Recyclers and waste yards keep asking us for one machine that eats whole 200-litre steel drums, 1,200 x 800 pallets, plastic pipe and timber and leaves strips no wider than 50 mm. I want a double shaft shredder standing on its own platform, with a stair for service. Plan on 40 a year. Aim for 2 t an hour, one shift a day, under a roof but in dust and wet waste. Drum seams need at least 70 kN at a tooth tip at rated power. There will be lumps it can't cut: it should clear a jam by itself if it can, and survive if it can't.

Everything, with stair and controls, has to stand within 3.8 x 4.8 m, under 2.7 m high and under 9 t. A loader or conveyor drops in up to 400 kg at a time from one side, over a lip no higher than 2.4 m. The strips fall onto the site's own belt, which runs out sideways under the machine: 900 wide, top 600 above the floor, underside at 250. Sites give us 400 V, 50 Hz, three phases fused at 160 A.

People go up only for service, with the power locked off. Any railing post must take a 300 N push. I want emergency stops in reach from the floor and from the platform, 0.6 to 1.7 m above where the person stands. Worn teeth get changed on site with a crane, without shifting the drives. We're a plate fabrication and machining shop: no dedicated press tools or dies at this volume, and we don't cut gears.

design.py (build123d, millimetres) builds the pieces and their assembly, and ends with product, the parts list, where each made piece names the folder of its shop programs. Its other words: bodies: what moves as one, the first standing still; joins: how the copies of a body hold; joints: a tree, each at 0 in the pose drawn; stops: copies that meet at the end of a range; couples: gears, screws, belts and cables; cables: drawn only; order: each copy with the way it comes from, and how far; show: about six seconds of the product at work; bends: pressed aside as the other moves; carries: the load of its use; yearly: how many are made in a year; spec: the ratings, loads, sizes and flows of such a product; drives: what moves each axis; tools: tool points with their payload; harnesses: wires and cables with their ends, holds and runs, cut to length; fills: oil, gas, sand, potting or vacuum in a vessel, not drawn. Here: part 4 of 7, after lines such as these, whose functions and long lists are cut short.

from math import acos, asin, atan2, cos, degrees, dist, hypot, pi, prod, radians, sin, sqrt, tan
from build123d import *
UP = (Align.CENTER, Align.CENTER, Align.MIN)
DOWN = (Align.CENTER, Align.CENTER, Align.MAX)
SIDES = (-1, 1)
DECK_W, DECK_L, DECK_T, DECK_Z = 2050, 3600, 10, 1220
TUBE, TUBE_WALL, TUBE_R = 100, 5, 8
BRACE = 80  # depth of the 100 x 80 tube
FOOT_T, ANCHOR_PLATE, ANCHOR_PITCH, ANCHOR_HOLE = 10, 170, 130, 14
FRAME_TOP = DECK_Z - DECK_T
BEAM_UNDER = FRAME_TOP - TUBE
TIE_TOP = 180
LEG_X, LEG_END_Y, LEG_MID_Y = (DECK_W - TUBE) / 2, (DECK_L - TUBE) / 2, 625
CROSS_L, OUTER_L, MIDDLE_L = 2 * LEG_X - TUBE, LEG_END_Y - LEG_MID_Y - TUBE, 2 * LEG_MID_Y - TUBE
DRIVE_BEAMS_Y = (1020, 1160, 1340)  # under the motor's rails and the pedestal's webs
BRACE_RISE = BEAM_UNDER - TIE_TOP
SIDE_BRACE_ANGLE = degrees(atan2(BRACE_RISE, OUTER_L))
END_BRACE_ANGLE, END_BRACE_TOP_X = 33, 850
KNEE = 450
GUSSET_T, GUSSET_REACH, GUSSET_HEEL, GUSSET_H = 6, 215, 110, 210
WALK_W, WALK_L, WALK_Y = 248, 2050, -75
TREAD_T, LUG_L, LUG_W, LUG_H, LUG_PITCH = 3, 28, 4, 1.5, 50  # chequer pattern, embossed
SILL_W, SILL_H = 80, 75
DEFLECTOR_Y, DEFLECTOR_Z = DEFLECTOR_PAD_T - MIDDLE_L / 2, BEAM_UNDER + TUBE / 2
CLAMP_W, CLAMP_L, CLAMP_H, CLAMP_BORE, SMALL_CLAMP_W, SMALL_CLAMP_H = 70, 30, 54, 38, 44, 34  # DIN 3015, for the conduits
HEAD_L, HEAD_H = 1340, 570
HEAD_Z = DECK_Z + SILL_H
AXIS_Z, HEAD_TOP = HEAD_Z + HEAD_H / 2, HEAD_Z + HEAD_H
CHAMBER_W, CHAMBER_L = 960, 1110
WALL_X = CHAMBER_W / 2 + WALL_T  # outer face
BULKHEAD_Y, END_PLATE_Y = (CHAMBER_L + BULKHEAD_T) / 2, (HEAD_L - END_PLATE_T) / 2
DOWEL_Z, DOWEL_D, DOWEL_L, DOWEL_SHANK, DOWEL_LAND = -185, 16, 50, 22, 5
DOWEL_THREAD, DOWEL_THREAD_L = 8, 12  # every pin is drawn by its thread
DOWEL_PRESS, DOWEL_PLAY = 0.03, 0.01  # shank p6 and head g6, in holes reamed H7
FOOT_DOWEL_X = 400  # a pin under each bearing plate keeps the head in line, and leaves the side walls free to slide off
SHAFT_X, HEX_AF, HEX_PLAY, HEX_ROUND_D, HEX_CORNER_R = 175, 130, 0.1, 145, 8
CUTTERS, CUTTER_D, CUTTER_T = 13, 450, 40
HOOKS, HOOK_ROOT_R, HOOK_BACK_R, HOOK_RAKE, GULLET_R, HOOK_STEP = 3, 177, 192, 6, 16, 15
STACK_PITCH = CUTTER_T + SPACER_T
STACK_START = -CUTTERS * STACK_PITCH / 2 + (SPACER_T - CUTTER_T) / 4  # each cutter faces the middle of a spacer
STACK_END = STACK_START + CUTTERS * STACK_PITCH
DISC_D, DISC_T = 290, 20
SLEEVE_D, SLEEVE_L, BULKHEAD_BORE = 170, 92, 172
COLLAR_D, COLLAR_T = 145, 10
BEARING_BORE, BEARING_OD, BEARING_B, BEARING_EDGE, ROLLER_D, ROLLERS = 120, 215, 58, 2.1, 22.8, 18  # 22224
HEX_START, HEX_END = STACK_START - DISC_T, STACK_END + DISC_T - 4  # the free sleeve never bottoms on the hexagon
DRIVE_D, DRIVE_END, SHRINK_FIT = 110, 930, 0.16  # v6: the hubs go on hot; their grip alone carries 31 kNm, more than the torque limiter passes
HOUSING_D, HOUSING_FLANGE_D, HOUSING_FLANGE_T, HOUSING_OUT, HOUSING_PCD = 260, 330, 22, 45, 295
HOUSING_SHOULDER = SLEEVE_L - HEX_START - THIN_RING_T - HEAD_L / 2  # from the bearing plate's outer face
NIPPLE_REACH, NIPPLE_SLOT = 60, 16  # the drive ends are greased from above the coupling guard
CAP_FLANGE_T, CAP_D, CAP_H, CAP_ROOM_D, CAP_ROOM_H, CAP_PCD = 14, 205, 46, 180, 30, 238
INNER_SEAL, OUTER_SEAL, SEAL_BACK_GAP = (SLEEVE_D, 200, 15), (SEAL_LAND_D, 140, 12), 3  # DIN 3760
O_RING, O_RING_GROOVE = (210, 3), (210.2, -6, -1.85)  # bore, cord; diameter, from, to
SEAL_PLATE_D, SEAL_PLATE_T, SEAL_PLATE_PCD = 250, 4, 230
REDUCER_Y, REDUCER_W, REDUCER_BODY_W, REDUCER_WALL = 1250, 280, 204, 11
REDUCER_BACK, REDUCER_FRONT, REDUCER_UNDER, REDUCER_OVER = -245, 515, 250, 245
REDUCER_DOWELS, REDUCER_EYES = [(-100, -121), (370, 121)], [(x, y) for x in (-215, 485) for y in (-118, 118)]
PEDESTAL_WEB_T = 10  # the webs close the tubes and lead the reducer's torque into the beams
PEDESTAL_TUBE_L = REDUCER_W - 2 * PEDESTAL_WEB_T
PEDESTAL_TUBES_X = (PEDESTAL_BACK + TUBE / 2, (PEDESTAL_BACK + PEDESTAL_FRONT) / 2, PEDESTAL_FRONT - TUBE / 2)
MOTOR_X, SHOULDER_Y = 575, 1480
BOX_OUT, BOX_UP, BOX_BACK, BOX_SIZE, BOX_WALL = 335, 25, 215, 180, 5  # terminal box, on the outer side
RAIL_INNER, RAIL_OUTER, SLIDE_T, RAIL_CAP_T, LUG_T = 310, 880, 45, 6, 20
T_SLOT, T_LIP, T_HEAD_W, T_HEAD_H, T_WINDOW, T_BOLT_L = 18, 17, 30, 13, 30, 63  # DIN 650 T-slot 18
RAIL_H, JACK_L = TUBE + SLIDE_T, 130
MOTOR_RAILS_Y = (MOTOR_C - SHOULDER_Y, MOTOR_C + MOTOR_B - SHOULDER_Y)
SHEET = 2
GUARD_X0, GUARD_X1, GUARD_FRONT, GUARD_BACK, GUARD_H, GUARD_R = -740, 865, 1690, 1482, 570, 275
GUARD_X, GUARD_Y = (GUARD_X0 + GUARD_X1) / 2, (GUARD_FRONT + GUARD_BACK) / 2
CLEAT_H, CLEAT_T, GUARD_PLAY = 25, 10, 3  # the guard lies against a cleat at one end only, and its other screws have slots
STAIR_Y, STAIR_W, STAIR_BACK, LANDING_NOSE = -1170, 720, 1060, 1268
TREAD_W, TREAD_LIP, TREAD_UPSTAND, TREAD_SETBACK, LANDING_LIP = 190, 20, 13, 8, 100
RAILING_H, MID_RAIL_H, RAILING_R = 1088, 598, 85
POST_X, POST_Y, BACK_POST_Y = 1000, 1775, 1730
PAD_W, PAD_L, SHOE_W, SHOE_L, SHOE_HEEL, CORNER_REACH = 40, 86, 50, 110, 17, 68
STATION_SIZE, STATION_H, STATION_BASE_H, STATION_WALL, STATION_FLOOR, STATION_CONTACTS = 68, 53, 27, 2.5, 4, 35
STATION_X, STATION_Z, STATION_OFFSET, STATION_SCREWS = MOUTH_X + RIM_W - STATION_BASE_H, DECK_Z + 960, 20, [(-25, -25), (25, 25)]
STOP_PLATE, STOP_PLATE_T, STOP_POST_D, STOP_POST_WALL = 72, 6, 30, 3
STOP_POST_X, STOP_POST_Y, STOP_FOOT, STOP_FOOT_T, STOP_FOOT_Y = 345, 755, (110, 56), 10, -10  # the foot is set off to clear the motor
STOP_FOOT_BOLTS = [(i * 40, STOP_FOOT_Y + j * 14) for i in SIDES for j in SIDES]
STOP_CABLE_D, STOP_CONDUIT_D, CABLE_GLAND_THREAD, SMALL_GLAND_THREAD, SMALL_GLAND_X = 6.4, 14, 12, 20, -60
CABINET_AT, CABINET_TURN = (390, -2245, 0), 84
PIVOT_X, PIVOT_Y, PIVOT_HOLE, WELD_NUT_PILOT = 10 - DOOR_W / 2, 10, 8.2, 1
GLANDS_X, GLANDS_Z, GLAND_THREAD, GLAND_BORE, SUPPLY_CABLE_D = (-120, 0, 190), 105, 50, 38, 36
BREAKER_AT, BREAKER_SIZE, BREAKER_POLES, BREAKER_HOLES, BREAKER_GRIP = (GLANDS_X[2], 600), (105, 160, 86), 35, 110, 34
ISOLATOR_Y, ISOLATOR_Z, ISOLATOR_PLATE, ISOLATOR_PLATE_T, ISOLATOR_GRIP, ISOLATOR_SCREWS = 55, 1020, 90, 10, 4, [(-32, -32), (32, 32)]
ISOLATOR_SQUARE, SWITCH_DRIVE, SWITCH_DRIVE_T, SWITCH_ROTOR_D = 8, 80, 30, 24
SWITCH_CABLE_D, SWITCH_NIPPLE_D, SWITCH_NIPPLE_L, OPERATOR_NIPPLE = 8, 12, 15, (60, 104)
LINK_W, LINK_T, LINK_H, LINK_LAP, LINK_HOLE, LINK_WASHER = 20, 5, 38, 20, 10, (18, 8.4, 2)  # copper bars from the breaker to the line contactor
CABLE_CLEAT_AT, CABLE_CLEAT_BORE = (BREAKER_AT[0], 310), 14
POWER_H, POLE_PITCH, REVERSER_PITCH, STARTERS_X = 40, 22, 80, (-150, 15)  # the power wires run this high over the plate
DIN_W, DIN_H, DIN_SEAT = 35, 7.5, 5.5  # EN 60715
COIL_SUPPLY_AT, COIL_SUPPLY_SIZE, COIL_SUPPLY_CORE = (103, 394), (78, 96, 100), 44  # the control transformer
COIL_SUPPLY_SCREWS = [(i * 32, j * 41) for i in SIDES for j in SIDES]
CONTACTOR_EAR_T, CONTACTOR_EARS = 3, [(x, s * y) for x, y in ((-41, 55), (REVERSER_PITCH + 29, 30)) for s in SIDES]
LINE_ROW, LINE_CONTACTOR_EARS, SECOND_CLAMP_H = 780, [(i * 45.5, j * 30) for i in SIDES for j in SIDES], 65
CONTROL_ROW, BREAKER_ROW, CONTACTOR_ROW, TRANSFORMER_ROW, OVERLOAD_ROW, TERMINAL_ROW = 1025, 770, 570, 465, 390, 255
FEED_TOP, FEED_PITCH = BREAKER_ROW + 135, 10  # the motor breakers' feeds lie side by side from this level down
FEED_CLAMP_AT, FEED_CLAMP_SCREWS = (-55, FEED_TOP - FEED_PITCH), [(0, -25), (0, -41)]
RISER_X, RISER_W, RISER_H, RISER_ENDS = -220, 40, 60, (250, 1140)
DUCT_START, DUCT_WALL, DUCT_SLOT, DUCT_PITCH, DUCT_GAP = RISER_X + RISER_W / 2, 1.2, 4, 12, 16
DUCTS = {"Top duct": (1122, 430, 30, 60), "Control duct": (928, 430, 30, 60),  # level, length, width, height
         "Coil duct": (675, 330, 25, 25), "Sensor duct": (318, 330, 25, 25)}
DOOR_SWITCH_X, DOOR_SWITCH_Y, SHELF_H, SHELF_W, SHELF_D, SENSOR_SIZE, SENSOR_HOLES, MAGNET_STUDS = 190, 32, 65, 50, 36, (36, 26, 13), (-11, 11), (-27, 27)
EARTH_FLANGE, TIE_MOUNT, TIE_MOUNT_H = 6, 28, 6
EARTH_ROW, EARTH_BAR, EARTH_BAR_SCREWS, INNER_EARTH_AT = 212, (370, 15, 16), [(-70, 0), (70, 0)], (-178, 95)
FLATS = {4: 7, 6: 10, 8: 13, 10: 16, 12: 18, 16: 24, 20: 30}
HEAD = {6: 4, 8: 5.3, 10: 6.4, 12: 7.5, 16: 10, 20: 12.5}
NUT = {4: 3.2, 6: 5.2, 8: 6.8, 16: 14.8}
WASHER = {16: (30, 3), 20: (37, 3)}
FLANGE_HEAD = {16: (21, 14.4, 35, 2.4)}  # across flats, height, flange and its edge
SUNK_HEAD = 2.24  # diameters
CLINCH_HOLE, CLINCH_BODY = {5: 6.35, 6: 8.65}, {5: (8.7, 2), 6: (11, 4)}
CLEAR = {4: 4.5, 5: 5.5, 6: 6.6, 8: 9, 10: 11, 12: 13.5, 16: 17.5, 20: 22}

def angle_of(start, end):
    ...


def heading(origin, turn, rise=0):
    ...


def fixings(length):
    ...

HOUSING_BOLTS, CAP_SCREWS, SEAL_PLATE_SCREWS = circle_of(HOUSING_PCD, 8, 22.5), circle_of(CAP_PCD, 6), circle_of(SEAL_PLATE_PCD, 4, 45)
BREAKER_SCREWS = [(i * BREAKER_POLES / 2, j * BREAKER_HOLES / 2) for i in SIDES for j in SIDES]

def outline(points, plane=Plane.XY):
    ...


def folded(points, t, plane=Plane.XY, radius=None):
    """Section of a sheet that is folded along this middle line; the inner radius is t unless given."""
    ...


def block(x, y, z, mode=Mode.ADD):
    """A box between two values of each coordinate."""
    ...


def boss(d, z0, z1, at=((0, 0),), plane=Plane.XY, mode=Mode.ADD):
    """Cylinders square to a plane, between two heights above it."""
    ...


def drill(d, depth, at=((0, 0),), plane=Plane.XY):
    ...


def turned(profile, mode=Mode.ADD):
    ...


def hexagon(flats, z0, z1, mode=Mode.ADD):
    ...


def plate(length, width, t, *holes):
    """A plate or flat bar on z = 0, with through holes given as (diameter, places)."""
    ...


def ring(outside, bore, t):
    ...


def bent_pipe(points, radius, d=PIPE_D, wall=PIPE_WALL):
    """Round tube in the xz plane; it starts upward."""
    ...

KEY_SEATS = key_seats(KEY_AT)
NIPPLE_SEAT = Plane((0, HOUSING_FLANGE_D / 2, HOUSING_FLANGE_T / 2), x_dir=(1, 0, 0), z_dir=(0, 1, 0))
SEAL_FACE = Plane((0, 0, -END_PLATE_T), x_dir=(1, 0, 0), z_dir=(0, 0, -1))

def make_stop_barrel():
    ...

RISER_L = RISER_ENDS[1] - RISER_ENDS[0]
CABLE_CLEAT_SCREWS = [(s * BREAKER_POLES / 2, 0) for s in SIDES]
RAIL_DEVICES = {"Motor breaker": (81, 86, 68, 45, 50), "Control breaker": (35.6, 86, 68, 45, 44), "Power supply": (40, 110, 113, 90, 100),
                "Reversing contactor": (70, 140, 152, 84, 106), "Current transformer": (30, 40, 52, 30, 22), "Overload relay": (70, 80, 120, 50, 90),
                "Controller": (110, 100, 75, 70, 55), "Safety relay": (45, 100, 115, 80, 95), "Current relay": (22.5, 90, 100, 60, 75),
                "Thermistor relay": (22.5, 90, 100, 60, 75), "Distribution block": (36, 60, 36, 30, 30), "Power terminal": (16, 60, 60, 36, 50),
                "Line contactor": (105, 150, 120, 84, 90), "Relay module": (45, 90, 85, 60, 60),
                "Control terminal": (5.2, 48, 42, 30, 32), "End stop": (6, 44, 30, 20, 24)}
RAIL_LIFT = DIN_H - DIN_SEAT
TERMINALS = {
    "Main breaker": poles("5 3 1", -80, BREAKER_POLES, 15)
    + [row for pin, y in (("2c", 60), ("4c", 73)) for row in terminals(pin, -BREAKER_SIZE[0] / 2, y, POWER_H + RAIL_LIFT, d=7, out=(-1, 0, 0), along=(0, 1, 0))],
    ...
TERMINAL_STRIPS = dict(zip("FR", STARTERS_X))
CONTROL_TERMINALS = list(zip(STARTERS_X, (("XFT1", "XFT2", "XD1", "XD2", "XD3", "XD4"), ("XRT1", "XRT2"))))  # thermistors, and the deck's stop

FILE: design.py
SWITCHGEAR = {
    **{name: (row, {tag + drive: x for drive, x in TERMINAL_STRIPS.items()}) for name, row, tag in (
        ("Motor breaker", BREAKER_ROW, "Q"), ("Reversing contactor", CONTACTOR_ROW, "K"), ("Current transformer", TRANSFORMER_ROW, "T"),
        ("Overload relay", OVERLOAD_ROW, "F"))},
    "Control breaker": (BREAKER_ROW, {"QC": 90}), "Power supply": (BREAKER_ROW, {"G": -55}),
    "Distribution block": (CONTROL_ROW, {"XP": -150, "XM": -112}), "Controller": (CONTROL_ROW, {"A": -32}), "Safety relay": (CONTROL_ROW, {"KS": 52}),
    "Current relay": (CONTROL_ROW, {"KIF": 87, "KIR": 110}), "Thermistor relay": (CONTROL_ROW, {"KTF": 133, "KTR": 156}),
    "Relay module": (CONTROL_ROW, {"KA": 192}), "Control transformer": (COIL_SUPPLY_AT[1], {"TC": COIL_SUPPLY_AT[0]}),
    "Line contactor": (LINE_ROW, {"KM": BREAKER_AT[0]}), "Earth bar": (EARTH_ROW, {"XE": 0}),
    "Power terminal": (TERMINAL_ROW, {f"X{drive}{phase}": x + 16.2 * (k - 1) for drive, x in TERMINAL_STRIPS.items() for k, phase in enumerate("UVW")}),
    "Control terminal": (TERMINAL_ROW, {tag: x + 27 + 5.4 * k for x, tags in CONTROL_TERMINALS for k, tag in enumerate(tags)})}
END_STOPS = {CONTROL_ROW: (-171.2, 217.7), TERMINAL_ROW: [x + u for x, tags in CONTROL_TERMINALS for u in (-27.4, 27.4 + 5.4 * len(tags))]}
DUCT_FEEDS = {"Top duct": [(CONTROL_ROW, 1)], "Control duct": [(CONTROL_ROW, -1), (BREAKER_ROW, 1), (LINE_ROW, 1)],
              "Coil duct": [(BREAKER_ROW, -1), (CONTACTOR_ROW, 1)],
              "Sensor duct": [(TRANSFORMER_ROW, 0), (OVERLOAD_ROW, -1), (COIL_SUPPLY_AT[1], -1), (TERMINAL_ROW, 1), (EARTH_ROW, 1)]}  # the rows and sides served
PAST_OVERLOAD = 28  # the transformers' leads go this far sideways from their terminals, to pass down beside the overload relays


def duct_exits(duct):
    """Where control wires leave a duct, as (x, side, tag, row of terminals), from the riser on."""
    exits = [(x + row["at"][0] + PAST_OVERLOAD * row["out"][0], 1 if rail > DUCTS[duct][0] else -1, tag, row)
             for name, (rail, tags) in SWITCHGEAR.items() for tag, x in tags.items() for row in TERMINALS[name]
             if (rail, row["out"][1]) in DUCT_FEEDS[duct] and row["at"][2] < POWER_H]
    return sorted(exits, key=lambda way: way[0])


def wire_duct(length, width, height, gaps):
    """With its lid, along x from the origin; fingers are broken out at the gaps, given as (x, side, width)."""
    with BuildPart() as duct:
        block((0, length), (-width / 2, width / 2), (0, height))
        block((0, length), (DUCT_WALL - width / 2, width / 2 - DUCT_WALL), (1, height - DUCT_WALL), Mode.SUBTRACT)
        with Locations((length / 2, 0, height / 2 + 1)):
            with GridLocations(DUCT_PITCH, 0, length // DUCT_PITCH - 1, 1):
                Box(DUCT_SLOT, width, height - 8, mode=Mode.SUBTRACT)
        for x, side, gap in gaps:
            block((x - gap / 2, x + gap / 2), (0, side * width), (5, height - 3), Mode.SUBTRACT)
        screws = [(length / 2 + x, 0) for x in fixings(length)]
        drill(CLEAR[5], 1, screws, Plane.XY.offset(1))
        drill(11, DUCT_WALL, screws, Plane.XY.offset(height))
    return duct.part


def cross_duct(name):
    return wire_duct(*DUCTS[name][1:], [(x - DUCT_START, side, max(DUCT_GAP, 5 * len(row["pins"]))) for x, side, _, row in duct_exits(name)])


def make_top_duct():
    return cross_duct("Top duct")


def make_control_duct():
    return cross_duct("Control duct")


def make_coil_duct():
    return cross_duct("Coil duct")


def make_sensor_duct():
    return cross_duct("Sensor duct")


def make_riser_duct():
    return wire_duct(RISER_L, RISER_W, RISER_H, [(z - RISER_ENDS[0], -1, width) for z, _, width, _ in DUCTS.values()])


def wire_entries(name):
    for row in TERMINALS.get(name, []):
        with Locations(*[Plane(at, z_dir=row["out"]).location for at in row["pins"].values()]):
            Cylinder(row["d"] / 2, 2, align=DOWN, mode=Mode.SUBTRACT)


def din_device(name, copies=(0,)):
    """A case that snaps on a 35 mm rail along x, with wire entries in its ends and their screws in its shoulders."""
    width, height, depth, nose, shoulder = RAIL_DEVICES[name]
    with BuildPart() as case:
        with Locations(*[(x, 0) for x in copies]):
            Box(width, height, shoulder + DIN_SEAT, align=UP)
        block((-width / 2, copies[-1] + width / 2), (-nose / 2, nose / 2), (0, depth + DIN_SEAT))
        Box(4 * width, DIN_W - 1.6, DIN_SEAT, align=UP, mode=Mode.SUBTRACT)
        block((-2 * width, 2 * width), (-DIN_W / 2 - 0.1, DIN_W / 2 + 0.1), (DIN_SEAT - 1.05, DIN_SEAT), Mode.SUBTRACT)
        wire_entries(name)
        for row in [row for row in TERMINALS.get(name, []) if row["out"][1]]:
            screws = [(x, row["out"][1] * (height + nose) / 4) for x, _, _ in row["pins"].values()]
            drill(min(row["d"], 0.35 * (height - nose)), 4, screws, Plane.XY.offset(shoulder + DIN_SEAT))
    return case.part


BREAKER_END, LINE_CONTACTOR_END = BREAKER_SIZE[1] / 2, -RAIL_DEVICES["Line contactor"][1] / 2
LINK_GAP = LINE_ROW + LINE_CONTACTOR_END - BREAKER_AT[1] - BREAKER_END
LINKS_X, LINK_SCREWS = [k * BREAKER_POLES for k in (-1, 0, 1)], [(0, s * (LINK_GAP + LINK_LAP) / 2) for s in SIDES]
LINK_COVER_SCREWS, PAD_THREAD_L = [(s * BREAKER_POLES / 2, LINK_SCREWS[0][1]) for s in SIDES], 16
COVER_THREADS = [(x, BREAKER_END - LINK_LAP / 2) for x, _ in LINK_COVER_SCREWS]
BREAKER_PADS = [(x, BREAKER_END - LINK_LAP / 2, LINK_H) for x in LINKS_X]
LINE_CONTACTOR_PADS = [(x, LINE_CONTACTOR_END + LINK_LAP / 2, LINK_H - RAIL_LIFT) for x in LINKS_X]


def bar_terminals(pads):
    """Flat pads with a thread M8, open to the front."""
    with Locations(*pads):
        Box(LINK_W + 2, LINK_LAP + 2, BREAKER_SIZE[2], align=UP, mode=Mode.SUBTRACT)
        Cylinder(4, PAD_THREAD_L, align=DOWN, mode=Mode.SUBTRACT)

def make_main_breaker():
    """Fed from below under a shroud; two upper poles have a tap for the controls. The operator on its front takes the handle's cable."""
    (width, height, depth), (nipple_x, nipple_h), half = BREAKER_SIZE, OPERATOR_NIPPLE, SWITCH_DRIVE / 2
    with BuildPart() as breaker:
        Box(width, height, depth, align=UP)
        wire_entries("Main breaker")
        bar_terminals(BREAKER_PADS)
        drill(4, 10, COVER_THREADS, Plane.XY.offset(depth))  # M4
        block((-width / 2, width / 2), (-height / 2, 18 - height / 2), (depth, depth + 2))
        drill(3, 2, [(x, 9 - height / 2) for x in LINKS_X], Plane.XY.offset(depth + 2))  # for a test probe
        drill(5.4, depth, BREAKER_SCREWS, Plane.XY.offset(depth))
        drill(10.5, depth - BREAKER_GRIP, BREAKER_SCREWS, Plane.XY.offset(depth))
        block((-width / 2, nipple_x + SWITCH_CABLE_D), (-half, half), (depth, 2 * nipple_h - depth))
        boss(SWITCH_NIPPLE_D, -half - SWITCH_NIPPLE_L, -half, [OPERATOR_NIPPLE], Plane.XZ)
    return breaker.part


def make_link_bar():
    """It is laid on both pads from the front; its holes take up the devices' tolerances."""
    return plate(LINK_W, LINK_GAP + 2 * LINK_LAP, LINK_T, (LINK_HOLE, LINK_SCREWS))


def make_link_washer():  # drawn flat, as it is tightened
    return ring(*LINK_WASHER)


def make_link_cover():
    """About the middle of the gap between breaker and line contactor. It shuts both rows of pads, and the gap at its sides."""
    (width, _, low), gap, end = BREAKER_SIZE, LINK_GAP / 2 - 0.5, LINK_GAP / 2 + LINK_LAP + 3
    high = RAIL_DEVICES["Line contactor"][4] + DIN_H + 0.5
    steps = [(-end, low), (0, low), (0, high), (end, high), (end, high + SHEET), (-SHEET, high + SHEET), (-SHEET, low + SHEET), (-end, low + SHEET)]
    with BuildPart() as cover:
        extrude(outline(steps, Plane.YZ), width / 2, both=True)
        for s in SIDES:
            block((s * (width / 2 - SHEET), s * width / 2), (-gap, gap), (SHEET, high))
        drill(CLEAR[4], SHEET, LINK_COVER_SCREWS, Plane.XY.offset(low + SHEET))
    return cover.part


def make_switch_drive_case():
    """Lies inside the cabinet's side, on z = 0. The handle turns its rotor, which pushes and pulls the cable's core."""
    with BuildPart() as case:
        with BuildSketch():
            RectangleRounded(SWITCH_DRIVE, SWITCH_DRIVE, 6)
        extrude(amount=-SWITCH_DRIVE_T)
        drill(SWITCH_ROTOR_D - 6, SHEET)
        boss(SWITCH_ROTOR_D + 0.2, SHEET - SWITCH_DRIVE_T, -SHEET, mode=Mode.SUBTRACT)
        drill(6, 12, ISOLATOR_SCREWS)  # M6
        boss(SWITCH_NIPPLE_D, SWITCH_DRIVE / 2, SWITCH_DRIVE / 2 + SWITCH_NIPPLE_L, [(0, -SWITCH_DRIVE_T / 2)], Plane.XZ)
    return case.part


def make_switch_drive_rotor():
    with BuildPart() as rotor:
        with BuildSketch(Plane.XY.offset(-SWITCH_DRIVE_T / 2)):
            Circle(SWITCH_ROTOR_D / 2)
            Rectangle(ISOLATOR_SQUARE + 0.1, ISOLATOR_SQUARE + 0.1, mode=Mode.SUBTRACT)
        extrude(amount=SWITCH_DRIVE_T / 2 - SHEET - 0.1, both=True)
    return rotor.part


def make_main_switch_plate():
    face = Plane.XY.offset(ISOLATOR_PLATE_T)
    with BuildPart() as escutcheon:
        with BuildSketch():
            RectangleRounded(ISOLATOR_PLATE, ISOLATOR_PLATE, 8)
        extrude(amount=ISOLATOR_PLATE_T)
        chamfer(escutcheon.edges().group_by(Axis.Z)[-1], 2)
        drill(16.2, ISOLATOR_PLATE_T, plane=face)
        boss(24, 0, ISOLATOR_GRIP, mode=Mode.SUBTRACT)
        drill(CLEAR[6], ISOLATOR_PLATE_T, ISOLATOR_SCREWS, face)
        drill(13, ISOLATOR_PLATE_T - ISOLATOR_GRIP, ISOLATOR_SCREWS, face)
    return escutcheon.part


def make_main_switch_handle():
    collar, rose = ISOLATOR_GRIP - 0.1, ISOLATOR_PLATE_T + 0.1
    with BuildPart() as handle:
        turned([(0, 1), (22, 1), (22, collar), (16, collar), (16, rose), (66, rose), (66, rose + 6, chamfer, 2), (0, rose + 6)])
        with BuildSketch(Plane.XY.offset(rose)):
            SlotOverall(72, 16, rotation=90)
        extrude(amount=30)
        fillet(handle.edges().group_by(Axis.Z)[-1], 3)
        boss(8, -8, 8, [(y, rose + 16) for y in (-16, 0, 16)], Plane.YZ, Mode.SUBTRACT)  # for padlocks
        with Locations((0, 0, 1)):
            Box(ISOLATOR_SQUARE, ISOLATOR_SQUARE, SWITCH_DRIVE_T - SHEET, align=DOWN)
    return handle.part


def make_cable_cleat():
    with BuildPart() as cleat:
        Box(BREAKER_SIZE[0], 25, POWER_H + 15, align=UP)
        boss(CABLE_CLEAT_BORE, -25, 25, [(k * BREAKER_POLES, POWER_H) for k in (-1, 0, 1)], Plane.XZ, Mode.SUBTRACT)
        drill(CLEAR[5], POWER_H, CABLE_CLEAT_SCREWS, Plane.XY.offset(POWER_H))
        boss(10.5, BREAKER_GRIP, 2 * POWER_H, CABLE_CLEAT_SCREWS, mode=Mode.SUBTRACT)
    return cleat.part


def make_feed_clamp():
    with BuildPart() as clamp:
        block((-10, 10), (FEED_CLAMP_SCREWS[1][1] - 8, 17), (0, POWER_H + 12))
        boss(9, -10, 10, [(k * FEED_PITCH, POWER_H) for k in (-1, 0, 1)], Plane.YZ, Mode.SUBTRACT)
        drill(CLEAR[5], POWER_H, FEED_CLAMP_SCREWS, Plane.XY.offset(POWER_H))
        boss(10.5, BREAKER_GRIP, 2 * POWER_H, FEED_CLAMP_SCREWS, mode=Mode.SUBTRACT)
    return clamp.part


def contactor_base(name, copies, ears):
    """It is screwed to the plate by its ears; the case is notched over those that lie within it."""
    width, height, depth, *_ = RAIL_DEVICES[name]
    add(din_device(name, copies))
    block((-width / 2, copies[-1] + width / 2), (-height / 2, height / 2), (-RAIL_LIFT, DIN_SEAT))
    with Locations(*[(x, y, CONTACTOR_EAR_T - RAIL_LIFT) for x, y in ears]):
        Box(14, 16, CONTACTOR_EAR_T, align=DOWN)
        Box(14, 16, 2 * depth, align=UP, mode=Mode.SUBTRACT)
        Cylinder(CLEAR[5] / 2, CONTACTOR_EAR_T, align=DOWN, mode=Mode.SUBTRACT)


def make_line_contactor():
    with BuildPart() as contactor:
        contactor_base("Line contactor", (0,), LINE_CONTACTOR_EARS)
        bar_terminals(LINE_CONTACTOR_PADS)
    return contactor.part


def make_reversing_contactor():
    """Two contactors on one base, with the interlock between them; the lower link set crosses two phases."""
    half = RAIL_DEVICES["Reversing contactor"][1] / 2
    with BuildPart() as pair:
        contactor_base("Reversing contactor", (0, REVERSER_PITCH), CONTACTOR_EARS)
        for s in SIDES:
            block((-POLE_PITCH - 8, REVERSER_PITCH + POLE_PITCH + 8), (s * (half + 4), s * (half + 14)), (70, 94))
            boss(8, s * half, s * (half + 4), [(x + k * POLE_PITCH, 82) for x in (0, REVERSER_PITCH) for k in (-1, 0, 1)], Plane.XZ)
    return pair.part


def make_current_transformer():
    with BuildPart() as transformer:
        add(din_device("Current transformer"))
        boss(14, -DIN_W, DIN_W, [(0, POWER_H)], Plane.XZ, Mode.SUBTRACT)
    return transformer.part


def make_motor_breaker():
    return din_device("Motor breaker")


def make_control_breaker():
    return din_device("Control breaker")


def make_power_supply():
    return din_device("Power supply")


def make_control_transformer():
    """Foot, core, winding and the terminal block with its fuse holder."""
    width, height, depth = COIL_SUPPLY_SIZE
    with BuildPart() as transformer:
        add(plate(width, height, CONTACTOR_EAR_T, (CLEAR[5], COIL_SUPPLY_SCREWS)))
        Box(COIL_SUPPLY_CORE, height, depth - 15, align=UP)
        with BuildSketch(Plane.XY.offset(20)):
            RectangleRounded(width, 2 * height / 3, 12)
        extrude(amount=height / 2)
        Box(COIL_SUPPLY_CORE, height / 2, depth, align=UP)
        wire_entries("Control transformer")
    return transformer.part


def make_relay_module():
    return din_device("Relay module")


def make_overload_relay():
    return din_device("Overload relay")


def make_controller():
    return din_device("Controller")


def make_safety_relay():
    return din_device("Safety relay")


def make_current_relay():
    return din_device("Current relay")


def make_thermistor_relay():
    return din_device("Thermistor relay")


def make_distribution_block():
    return din_device("Distribution block")


def make_power_terminal():
    return din_device("Power terminal")


def make_earth_bar():
    """Its clamping screws are sunk over the wire entries."""
    with BuildPart() as bar:
        add(plate(*EARTH_BAR, (CLEAR[5], EARTH_BAR_SCREWS)))
        wire_entries("Earth bar")
        for row in TERMINALS["Earth bar"]:
            drill(row["d"], 1, [(x, 0) for x, _, _ in row["pins"].values()], Plane.XY.offset(EARTH_BAR[2]))
    return bar.part


def make_control_terminal():
    return din_device("Control terminal")


def make_end_stop():
    return din_device("End stop")


def make_switch_shelf():
    """Stands on the cabinet's floor; the door switch lies on its top, about the z axis."""
    mid, front = SHEET / 2, -SENSOR_SIZE[1] / 2
    with BuildPart() as shelf:
        extrude(folded([(front, SHELF_H - mid), (front + SHELF_D, SHELF_H - mid), (front + SHELF_D, mid), (front + 2 * SHELF_D, mid)], SHEET, Plane.YZ),
                SHELF_W / 2, both=True)
        drill(CLEAR[4], SHEET, [(x, 0) for x in SENSOR_HOLES], Plane.XY.offset(SHELF_H))
    return shelf.part


def make_door_switch():
    return plate(*SENSOR_SIZE, (CLEAR[4], [(x, 0) for x in SENSOR_HOLES]))


def make_door_magnet():
    width, _, thickness = SENSOR_SIZE
    with BuildPart() as magnet:
        add(plate(width + 34, thickness, 4, (8, [(x, 0) for x in MAGNET_STUDS])))
        Box(width, thickness, thickness, align=UP)
    return magnet.part


def make_magnet_stud():
    with BuildPart() as stud:
        turned([(0, 0), (7.5, 0), (7.5, 1), (6, 1), (6, 12, chamfer, 0.6), (0, 12)])
    return stud.part


def make_earth_stud():
    with BuildPart() as stud:
        boss(18, 0, EARTH_FLANGE)  # bare contact face
        boss(8, EARTH_FLANGE, 20)
    return stud.part


def make_tie_mount():
    with BuildPart() as mount:
        Box(TIE_MOUNT, TIE_MOUNT, 2, align=UP)
        Box(12, 12, TIE_MOUNT_H, align=UP)
        block((-6, 6), (-2.7, 2.7), (2, TIE_MOUNT_H - 2), Mode.SUBTRACT)
    return mount.part


def large_gland(bore):
    with BuildPart() as gland:
        turned([(0, -14), (GLAND_THREAD, -14), (GLAND_THREAD, 0), (54, 0), (54, 34), (bore + 6, 44), (0, 44)])
        hexagon(58, 0, 10)
        hexagon(58, 13, 30)
        boss(bore, -14, 44, mode=Mode.SUBTRACT)
    return gland.part


def make_conduit_gland():
    return large_gland(GLAND_BORE)


def make_supply_gland():
    return large_gland(SUPPLY_CABLE_D)


def make_gland_nut():
    with BuildPart() as nut:
        hexagon(60, -SHEET - 7, -SHEET)
        drill(GLAND_THREAD, SHEET + 7)
    return nut.part


# ---------------------------------------------------------------- emergency stop on the deck

def stop_post_corners():
    top = STATION_Z - STATION_OFFSET
    return [(STOP_POST_X, DECK_Z + STOP_FOOT_T), (STOP_POST_X, top), (STATION_X - STOP_PLATE_T, top)]


def make_stop_post():
    """It carries the station and guards its cable."""
    return bent_pipe(stop_post_corners(), RAILING_R, STOP_POST_D, STOP_POST_WALL)


def make_stop_foot():
    top = Plane.XY.offset(STOP_FOOT_T)
    with BuildPart() as foot:
        with BuildSketch():
            with Locations((0, STOP_FOOT_Y)):
                RectangleRounded(*STOP_FOOT, 5)
        extrude(amount=STOP_FOOT_T)
        drill(CLEAR[8], STOP_FOOT_T, STOP_FOOT_BOLTS, top)
        drill(STOP_CONDUIT_D, STOP_FOOT_T, plane=top)
    return foot.part


STATION_ENTRY = [(0, -STATION_OFFSET)]


def make_stop_plate():
    with BuildPart() as seat:
        with BuildSketch():
            RectangleRounded(STOP_PLATE, STOP_PLATE, 7)
        extrude(amount=STOP_PLATE_T)
        drill(4, STOP_PLATE_T, STATION_SCREWS, Plane.XY.offset(STOP_PLATE_T))  # M4
        drill(STOP_POST_D - 2 * STOP_POST_WALL, STOP_PLATE_T, STATION_ENTRY, Plane.XY.offset(STOP_PLATE_T))
    return seat.part


def station_shell(z0, z1):
    """The box between these heights. Its screws go down wells outside the sealed room."""
    with BuildPart() as shell:
        with BuildSketch(Plane.XY.offset(z0)):
            RectangleRounded(STATION_SIZE, STATION_SIZE, 2 * STATION_WALL)
        extrude(amount=z1 - z0)
        with BuildSketch(Plane.XY.offset(STATION_FLOOR)):
            RectangleRounded(STATION_SIZE - 2 * STATION_WALL, STATION_SIZE - 2 * STATION_WALL, STATION_WALL)
            with Locations(*STATION_SCREWS):
                Rectangle(14, 14, mode=Mode.SUBTRACT)
        extrude(amount=STATION_H - STATION_WALL - STATION_FLOOR, mode=Mode.SUBTRACT)
        boss(9, STATION_FLOOR, STATION_H, STATION_SCREWS, mode=Mode.SUBTRACT)
    return shell.part


def make_station_base():
    with BuildPart() as base:
        add(station_shell(0, STATION_BASE_H))
        boss(CLEAR[4], 0, STATION_FLOOR, STATION_SCREWS, mode=Mode.SUBTRACT)
        boss(CABLE_GLAND_THREAD, 0, STATION_FLOOR, STATION_ENTRY, mode=Mode.SUBTRACT)
    return base.part


def make_station_lid():
    with BuildPart() as lid:
        add(station_shell(STATION_BASE_H, STATION_H))
        block((-14, 14), (-STATION_OFFSET - 6, 14), (STATION_CONTACTS, STATION_H))  # the contacts, above the cable's entry
        with Locations((0, 0, STATION_H)):
            add(make_stop_barrel())
    return lid.part


def small_gland(d, bore):
    with BuildPart() as gland:
        turned([(0, -8), (d, -8), (d, 0), (d + 2, 0), (d + 2, 18), (bore + 3, 22), (0, 22)])
        hexagon(d + 3, 0, 5)
        hexagon(d + 3, 7, 15)
        boss(bore, -8, 22, mode=Mode.SUBTRACT)
    return gland.part


def make_cable_gland():
    return small_gland(CABLE_GLAND_THREAD, STOP_CABLE_D)


def make_small_gland():
    return small_gland(SMALL_GLAND_THREAD, STOP_CONDUIT_D)


def make_small_gland_nut():
    with BuildPart() as nut:
        hexagon(SMALL_GLAND_THREAD + 6, -SHEET - 5, -SHEET)
        drill(SMALL_GLAND_THREAD, SHEET + 5)
    return nut.part


# ---------------------------------------------------------------- fasteners

def shank(d, length):
    turned([(0, -length), (d - 1.2, -length), (d, 0.6 - length), (d, 0), (0, 0)])


def chamfered_hexagon(flats, height):
    hexagon(flats, 0, height)
    turned([(0, 0), (0.98 * flats, 0), (1.2 * flats, 0.08 * flats), (1.2 * flats, height - 0.08 * flats), (0.98 * flats, height), (0, height)], Mode.INTERSECT)


def make_bolt(d, length):  # ISO 4017
    with BuildPart() as bolt:
        chamfered_hexagon(FLATS[d], HEAD[d])
        shank(d, length)
    return bolt.part


def make_flange_bolt(d, length):  # DIN 6921
    flats, height, flange, edge = FLANGE_HEAD[d]
    with BuildPart() as bolt:
        chamfered_hexagon(flats, height)
        turned([(0, 0), (flange, 0), (flange, edge), (0, edge + flange / 2 * tan(radians(20)))])
        shank(d, length)
    return bolt.part


def make_cap_screw(d, length):  # ISO 4762
    head, key = {6: (10, 5), 8: (13, 6), 10: (16, 8), 16: (24, 14), 20: (30, 17)}[d]
    with BuildPart() as screw:
        boss(head, 0, d)
        chamfer(screw.edges().sort_by(Axis.Z)[-1], 0.09 * d)
        hexagon(key, 0.45 * d, d, Mode.SUBTRACT)
        shank(d, length)
    return screw.part


def make_sunk_screw(d, length):  # ISO 10642
    head = SUNK_HEAD * d
    with BuildPart() as screw:
        shank(d, length)
        turned([(0, 0), (head, 0), (0, -head / 2)])
        hexagon(2 * d / 3, -0.36 * d, 0, Mode.SUBTRACT)
    return screw.part


def make_pan_screw(d, length):  # ISO 7045
    head, height = {4: (8, 3.1), 5: (9.5, 3.7), 6: (12, 4.6)}[d]
    with BuildPart() as screw:
        boss(head, 0, height)
        fillet(screw.edges().sort_by(Axis.Z)[-1], 0.55 * height)
        with Locations(*[Location((0, 0, height), (0, 0, turn)) for turn in (0, 90)]):
            Box(d, 0.2 * d, 0.6 * height, align=DOWN, mode=Mode.SUBTRACT)
        shank(d, length)
    return screw.part


def make_nut(d):  # ISO 4032
    with BuildPart() as nut:
        chamfered_hexagon(FLATS[d], NUT[d])
        boss(d, 0, NUT[d], mode=Mode.SUBTRACT)
    return nut.part


def make_washer(d):  # ISO 7089
    return ring(WASHER[d][0], d + 1, WASHER[d][1])


def make_eye_bolt(d):  # DIN 580
    length, collar, outer, height = {8: (13, 20, 36, 36), 20: (30, 40, 72, 71)}[d]
    wire = (outer - collar) / 2
    with BuildPart() as bolt:
        turned([(0, 0), (collar, 0), (collar, 0.35 * wire), (0.5 * wire, 0.8 * wire), (0, 0.8 * wire)])
        with Locations(Location((0, 0, height - outer / 2 + 1.5), (90, 0, 0))):
            Torus((outer - wire) / 2, wire / 2)
        shank(d, length)
    return bolt.part


def make_t_bolt():  # DIN 787
    with BuildPart() as bolt:
        Box(T_HEAD_W - 2, T_HEAD_W - 2, T_HEAD_H - 3, align=DOWN)
        boss(16, 0, T_BOLT_L)
    return bolt.part


def make_dowel():
    shank, head = DOWEL_D + DOWEL_PRESS, DOWEL_D - DOWEL_PLAY
    with BuildPart() as pin:
        turned([(0, 0), (shank, 0, chamfer, 1.6), (shank, DOWEL_SHANK), (head, DOWEL_SHANK + 1), (head, DOWEL_L, chamfer, 1.6), (0, DOWEL_L)])
        drill(DOWEL_THREAD, DOWEL_THREAD_L, plane=Plane.XY.offset(DOWEL_L))
    return pin.part


def make_diamond_pin():
    """Its head locates along x only."""
    r, land = DOWEL_D / 2, DOWEL_LAND / 2
    with BuildPart() as pin:
        add(make_dowel())
        for s in SIDES:
            extrude(outline([(-r, s * land), (0, s * (r - 1)), (r, s * land), (r, s * DOWEL_D), (-r, s * DOWEL_D)], Plane.XY.offset(DOWEL_SHANK)), DOWEL_L,
                    dir=(0, 0, 1), mode=Mode.SUBTRACT)
    return pin.part


def make_clinch_nut(d):
    """Its knurl and undercut, into which the sheet flows, are drawn plain"""
    neck, (body, height) = CLINCH_HOLE[d] + 0.05, CLINCH_BODY[d]
    with BuildPart() as nut:
        turned([(d, -0.9), (neck, -0.9), (neck, 0), (body, 0), (body, height), (d, height)])
    return nut.part


def make_weld_nut():  # DIN 929
    with BuildPart() as nut:
        hexagon(11, 0, 5)
        boss(8, -WELD_NUT_PILOT, 0)
        boss(6, -WELD_NUT_PILOT, 5, mode=Mode.SUBTRACT)
    return nut.part


# ---------------------------------------------------------------- places, joins and order

X, Y, Z = Vector(1, 0, 0), Vector(0, 1, 0), Vector(0, 0, 1)
HALVES = {"front": Rot(0, 0, 0), "rear": Rot(0, 0, 180)}
ROTOR = Pos(SHAFT_X, 0, AXIS_Z) * Rot(-90, 0, 0)
REDUCER_SEAT = Pos(SHAFT_X, -REDUCER_Y, AXIS_Z - REDUCER_UNDER)
CABINET = Location(CABINET_AT, (0, 0, CABINET_TURN))
STATION, POST_FOOT = Pos(STATION_X, STOP_POST_Y, STATION_Z) * Plane.YZ.location, Pos(STOP_POST_X, STOP_POST_Y, DECK_Z)
STATION_GLAND, DECK_GLAND = STATION * Pos(0, -STATION_OFFSET) * Rot(180, 0, 0), POST_FOOT * Pos(0, 0, -DECK_T) * Rot(180, 0, 0)
# Weld beads aren't drawn; keys (P9) and lip seals have their nominal sizes, and owe their press to their tolerances
# Bolts are of class 8.8; those of head, drives, guards, stair and railings are set with medium thread locker
PLACES, BODIES, JOINS, JOINTS, COUPLES, DRIVES, ORDER = {}, {"frame": []}, [], [], [], [], []


def frame(origin, z=Z, x=X):
    return Plane(origin, x_dir=x, z_dir=z).location


def facing(x, y, z):
    """Its z points toward -y and its y up."""
    return frame((x, y, z), -Y)


def both(*places):
    return [half * at for half in HALVES.values() for at in places]


def pattern(at, points, z=0):
    return [at * Pos(x, y, z) for x, y in points]


def point(at, *local):
    return [round(v, 3) for v in (at * Pos(*local)).position]


def direction(at, way):
    return [round(v, 4) + 0 for v in (at * Pos(way)).position - at.position]


def join(copies, others, how="weld"):
    JOINS.extend([a, b, how] for a in copies for b in others)


def put(steps, name, places, *moves, on=(), how="weld", body=None, **words):
    """Places copies of a piece and joins them to those it is put on. The moves lead out of its place, in the piece's own axes."""
    known, ways = PLACES.setdefault(name, []), {}
    places = places if isinstance(places, list) else [places]
    copies = [f"{name}-{len(known) + k + 1}" for k in range(len(places))]
    known += places
    for copy, at in zip(copies, places):
        ways.setdefault(tuple(tuple(direction(at, move)) for move in moves), []).append(copy)
    steps += [{"put": same, **({"path": [list(move) for move in path]} if path else {}), **words} for path, same in ways.items()]
    join(copies, on, how)
    if body:
        BODIES.setdefault(body, []).extend(copies)
    return copies


def put_group(steps, name, group, *moves, at=Location()):
    steps += [{"group": name, "steps": group}, {"put": [f"@{name}"], **({"path": [direction(at, move) for move in moves]} if moves else {})}]


def bolt_down(steps, d, length, places, *aside):
    """Hexagon bolts, on washers from M16 up."""
    if d in WASHER:
        put(steps, f"Washer M{d}", places, Z * 20, *aside)
        places = [at * Pos(0, 0, WASHER[d][1]) for at in places]
    put(steps, f"Bolt M{d}x{length}", places, Z * (length + 2), *aside)


# Conduit clamps with the beams that carry them
UNDER_TIE, BESIDE_TIE, OFF_TUBE = TIE_TOP - TUBE - CLAMP_H / 2, TIE_TOP - TUBE + 22, (TUBE + CLAMP_H) / 2
ON_BRACE = 600  # from here the front conduit rises in a free bow, which gives the motor its whole travel
CLAMPS = [(Pos(-650, -LEG_END_Y, UNDER_TIE), "end tie"),
          (frame((-LEG_X - OFF_TUBE, BOX_BACK - SHOULDER_Y, ON_BRACE), X, Y), "back brace"),
          (heading((-330, -LEG_END_Y, UNDER_TIE), -45), "end tie"),
          (frame((150, OFF_TUBE - LEG_END_Y, BESIDE_TIE), -Y, -Z), "end tie"),
          (frame((680, OFF_TUBE - LEG_END_Y, BESIDE_TIE), -Y, -Z), "end tie"),
          (frame((LEG_X - OFF_TUBE, -1450, BESIDE_TIE), X, -Z), "front tie"),
          (Pos(850, -LEG_MID_Y, UNDER_TIE), "near middle tie"),
          (Pos(850, LEG_MID_Y, UNDER_TIE), "far middle tie")]
UNDER_BEAM = BEAM_UNDER - SMALL_CLAMP_H / 2
SMALL_CLAMPS = [(frame(((SMALL_CLAMP_H - CROSS_L) / 2, -DRIVE_BEAMS_Y[0], TIE_TOP - TUBE / 2), -X, Y), "back tie"),
                *[(heading((x, -DRIVE_BEAMS_Y[0], UNDER_BEAM), 90), "drive beam") for x in (-750, -200, 350)],
                *[(Pos(WALL_X, y, UNDER_BEAM), "head bearer") for y in (-500, 0, 500)]]


def fit_pins(steps, seat, places, pieces):
    """A round pin, and a diamond pin that locates only across the line between the two."""
    for name, (x, y), piece in zip(("Dowel", "Diamond pin"), places, pieces):
        put(steps, name, seat * heading((x, y, -DOWEL_L / 2), angle_of(*places) + 90), Z * 200, on=[piece], how="press")


def build_platform(steps):
    rows, xs, levels = (-LEG_END_Y, -LEG_MID_Y, LEG_MID_Y, LEG_END_Y), (-LEG_X, LEG_X), (TIE_TOP - TUBE, BEAM_UNDER)
    low, top = levels
    leg, cross, side, brace = {}, {}, {}, {}
    for k, y in enumerate(rows):
        for x in xs:
            for z in levels if k else ():
                name = "Middle beam" if k == 2 else "Outer beam"
                side[x, k, z] = put(steps, name, heading((x, rows[k - 1] + TUBE / 2, z), 90), X * 200, on=leg[x, rows[k - 1]])
            leg[x, y] = put(steps, "Leg", frame((x + TUBE / 2, y, FOOT_T), -X, Z), Y * 200, on=[c for z in levels for c in side.get((x, k, z), [])])
            for z in levels:
                if x < 0:
                    cross[y, z] = put(steps, "Cross beam", Pos(-CROSS_L / 2, y, z), Y * 200)
                join(cross[y, z], leg[x, y])
            put(steps, "Anchor plate" if abs(y) == LEG_MID_Y else "Leg sole", Pos(x, y), -Z * 100, on=leg[x, y])
    bearers = put(steps, "Middle beam", [heading((s * WALL_X, -MIDDLE_L / 2, top), 90) for s in SIDES], Z * 200, on=cross[rows[1], top] + cross[rows[2], top])
    for s, bay in zip(SIDES, (1, 3)):
        end, inward = s * LEG_END_Y, -90 * s
        bearers += put(steps, "Cross beam", [Pos(-CROSS_L / 2, s * y, top) for y in DRIVE_BEAMS_Y], Z * 200, on=side[xs[0], bay, top] + side[xs[1], bay, top])
        foot = END_BRACE_TOP_X - BRACE_RISE / tan(radians(END_BRACE_ANGLE))
        put(steps, "End brace", heading((foot, end, TIE_TOP), 0, END_BRACE_ANGLE), Y * s * 200, on=cross[end, low] + cross[end, top])
        for sx, x in zip(SIDES, xs):
            out = Y * s * sx * 200
            brace[x, bay] = put(steps, "Side brace", heading((x, end - s * TUBE / 2, TIE_TOP), inward, SIDE_BRACE_ANGLE), out, on=leg[x, end] + side[x, bay, top])
            put(steps, "Knee brace", heading((x, s * MIDDLE_L / 2, top - KNEE), inward, 45), out, on=leg[x, s * LEG_MID_Y] + side[x, 2, top])
            for level, z, up in ((low, low, Z), (top, FRAME_TOP, -Z)):
                for face, along, beam in ((X * sx, -Y * s, side[x, bay, level]), (Y * s, -X * sx, cross[end, level])):
                    corner, normal = Vector(sx * DECK_W / 2, s * DECK_L / 2, z) + face * GUSSET_T / 2, along.cross(up)
                    put(steps, "Gusset", frame(corner, normal, along) * Pos(0, 0, -GUSSET_T / 2), Z * normal.dot(face) * 100, on=leg[x, end] + beam)
    beams = {"end tie": cross[rows[0], low], "near middle tie": cross[rows[1], low], "far middle tie": cross[rows[2], low],
             "front tie": side[LEG_X, 1, low], "back brace": brace[-LEG_X, 1], "back tie": side[-LEG_X, 1, low], "head bearer": bearers[1:2],
             "drive beam": bearers[2:3]}
    for name, clamps in (("Conduit clamp", CLAMPS), ("Small conduit clamp", SMALL_CLAMPS)):
        for at, beam in clamps:
            put(steps, name, at, -Z * 100, on=beams[beam])
    put_earth_stud(steps, "frame", beams["end tie"])
    under = [copies[0] for key, copies in (*cross.items(), *side.items()) if key[-1] == top] + bearers + [copies[0] for copies in leg.values()]
    deck = put(steps, "Deck", Pos(0, 0, DECK_Z), Z * 600, on=under)
    put(steps, "Landing pad", frame((DECK_W / 2, STAIR_Y, DECK_Z - LANDING_LIP / 2), X, Y), Z * 100, on=side[LEG_X, 1, top])
    for half, y in zip(HALVES.values(), rows[1:3]):
        put(steps, "Deflector pad", half * facing(0, DEFLECTOR_Y, DEFLECTOR_Z), -Z * 100, on=cross[y, top])
    put(steps, "Walk plate", heading((POST_X + PAD_W / 2 - WALK_W / 2, WALK_Y, DECK_Z + TREAD_T), 90), Z * 200, on=deck)
    put(steps, "Side sill", both(Pos((CHAMBER_W + SILL_W) / 2, 0, HEAD_Z)), Z * 200, on=deck)
    sills = put(steps, "End sill", both(Pos(0, -END_PLATE_Y, DECK_Z)), Z * 200, on=deck)
    pedestals = []
    for half in HALVES.values():
        under_reducer = half * Pos(SHAFT_X, -REDUCER_Y, DECK_Z)
        box = put(steps, "Pedestal tube", [under_reducer * heading((x, -PEDESTAL_TUBE_L / 2, 0), 90) for x in PEDESTAL_TUBES_X], Z * 200, on=deck)
        webs = [(PEDESTAL_TUBES_X[1], s * (REDUCER_W - PEDESTAL_WEB_T) / 2) for s in SIDES]
        box += put(steps, "Pedestal web", pattern(under_reducer, webs), Z * 200, on=deck + box)
        pedestals += put(steps, "Pedestal plate", half * REDUCER_SEAT, Z * 200, on=box[:1] + box[2:])
        for y in MOTOR_RAILS_Y:
            rail = put(steps, "Motor rail", half * facing(-RAIL_OUTER, y + BRACE / 2, DECK_Z + TUBE / 2), Y * 200, on=deck)
            rail += put(steps, "Motor slide", half * Pos(-RAIL_OUTER, y, DECK_Z + RAIL_H), Z * 200, on=rail)
            put(steps, "Rail cap", half * frame((-RAIL_OUTER - RAIL_CAP_T, y, DECK_Z + RAIL_H / 2), X, Y), Y * 200, on=rail)
            put(steps, "Jack lug", half * frame((-RAIL_INNER, y, DECK_Z), X, Y), Y * 200, on=rail + deck)
    z = DECK_Z + CLEAT_H / 2
    put(steps, "Long cleat", both(*[facing(GUARD_X, y + CLEAT_T, z) for y in (SHEET - GUARD_FRONT, -GUARD_BACK)]), Y * 200, on=deck)
    put(steps, "Short cleat", both(frame((GUARD_X1 - SHEET - CLEAT_T, -GUARD_Y, z), X, Y)), Y * 200, on=deck)
    fit_pins(steps, Pos(0, 0, HEAD_Z), [(-s * FOOT_DOWEL_X, s * END_PLATE_Y) for s in SIDES], sills)
    for half, pedestal in zip(HALVES.values(), pedestals):
        fit_pins(steps, half * REDUCER_SEAT, REDUCER_DOWELS, [pedestal] * 2)


def stack_ends(half):
    """Where the sleeves meet the stack at the drive end and at the free end; z points outward."""
    return [half * ROTOR * Pos(0, 0, HEX_START) * Rot(180, 0, 0), half * ROTOR * Pos(0, 0, STACK_END + DISC_T)]


def housing_seats(half):
    """Where the housings' flanges bear at the drive end and at the free end; z points outward."""
    return half * facing(SHAFT_X, -HEAD_L / 2, AXIS_Z), half * HALVES["rear"] * facing(-SHAFT_X, -HEAD_L / 2, AXIS_Z)

def fit_bearing(steps, which, end, seat, stack, shaft):
    housing, cap, body, located = [], [], f"{which} rotor", seat.position.Y < 0
    inner_ring, outer_ring = ("Thin", "Thick") if end == "drive" else ("Thick", "Thin")
    sleeve = put(steps, "Seal sleeve", stack, Z * 400, body=body)
    put(steps, "V-ring", seat * SEAL_FACE.location * Pos(0, 0, SEAL_PLATE_T), -Z * 400, on=sleeve, how="press", body=body)
    lip = seat * SEAL_FACE.offset(-INNER_SEAL[2]).location  # toward the cutters: it keeps dirt out and lets spent grease pass
    put(housing, "Inner seal", lip, Z * 50, on=put(housing, "Bearing housing", seat), how="press")
    put(housing, "Seal plate", seat * SEAL_FACE.location, Z * 30)
    put(housing, "Cap screw M6x16", pattern(seat * SEAL_FACE.location, SEAL_PLATE_SCREWS, SEAL_PLATE_T), Z * 30)
    if end == "drive":
        put(housing, "Nipple extension", seat * NIPPLE_SEAT.location, Z * 30)
    put(housing, "Grease nipple", seat * NIPPLE_SEAT.offset(NIPPLE_REACH * (end == "drive")).location, Z * 30)
    put_group(steps, f"{which} {end} housing", housing, Z * 350, at=seat)
    journal = stack * Pos(0, 0, SLEEVE_L)
    if located:
        put(steps, f"{inner_ring} locating ring", seat * Pos(0, 0, HOUSING_SHOULDER), Z * 350)
    _, inner = put_unit(steps, [("Bearing outer ring", journal, None), ("Bearing inner ring", journal, body)], Z * 350)
    join([inner], shaft, "press")
    if located:
        put(steps, f"{outer_ring} locating ring", journal * Pos(0, 0, BEARING_B), Z * 300)
    put(steps, "Thrust collar", journal * Pos(0, 0, BEARING_B), Z * 300, body=body)
    put(steps, "Stack nut", journal * Pos(0, 0, BEARING_B + COLLAR_T), Z * 300, body=body)
    face = seat * Pos(0, 0, HOUSING_OUT)
    lid = put(cap, "Open cap" if end == "drive" else "Closed cap", face)
    put(cap, "Cap O-ring", face * Pos(0, 0, sum(O_RING_GROOVE[1:]) / 2), -Z * 30)
    if end == "drive":
        put(cap, "Outer seal", face * Pos(0, 0, CAP_ROOM_H + OUTER_SEAL[2]) * Rot(180, 0, 0), Z * 70, on=lid, how="press")
    put_group(steps, f"{which} {end} cap", cap, Z * 300, at=seat)
    put(steps, "Cap screw M10x30", pattern(seat, CAP_SCREWS, HOUSING_OUT + CAP_FLANGE_T), Z * 300)


def build_rotor(which, half):
    """With its housings and its hub, as it is lowered into the head and lifted out of it."""
    steps, at, body, off = [], half * ROTOR, f"{which} rotor", Z * 1400
    shaft = put(steps, "Shaft", at, body=body)
    put(steps, "Protector disc", at * Pos(0, 0, HEX_START), off, body=body)
    for k in range(CUTTERS):
        flats, setting = divmod(min(k, CUTTERS - 1 - k), 60 // HOOK_STEP)  # the outer hooks lead, in a V that draws toward the middle
        z = STACK_START + k * STACK_PITCH
        put(steps, f"Cutter {'ABCD'[setting]}", at * Location((0, 0, z), (0, 0, 60 * flats)), off, body=body)
        put(steps, "Spacer", at * Pos(0, 0, z + CUTTER_T), off, body=body)
    put(steps, "Protector disc", at * Pos(0, 0, STACK_END), off, body=body)
    for end, seat, stack in zip(("drive", "free"), housing_seats(half), stack_ends(half)):
        fit_bearing(steps, which, end, seat, stack, shaft)
    put(steps, "Shaft key", [at * seat.location for seat in KEY_SEATS], Z * 30, -X * 200, on=shaft, how="press", body=body)
    put(steps, "Coupling hub", at * Pos(0, 0, -DRIVE_END), -Z * 250, on=shaft, how="press", body=body)
    return steps
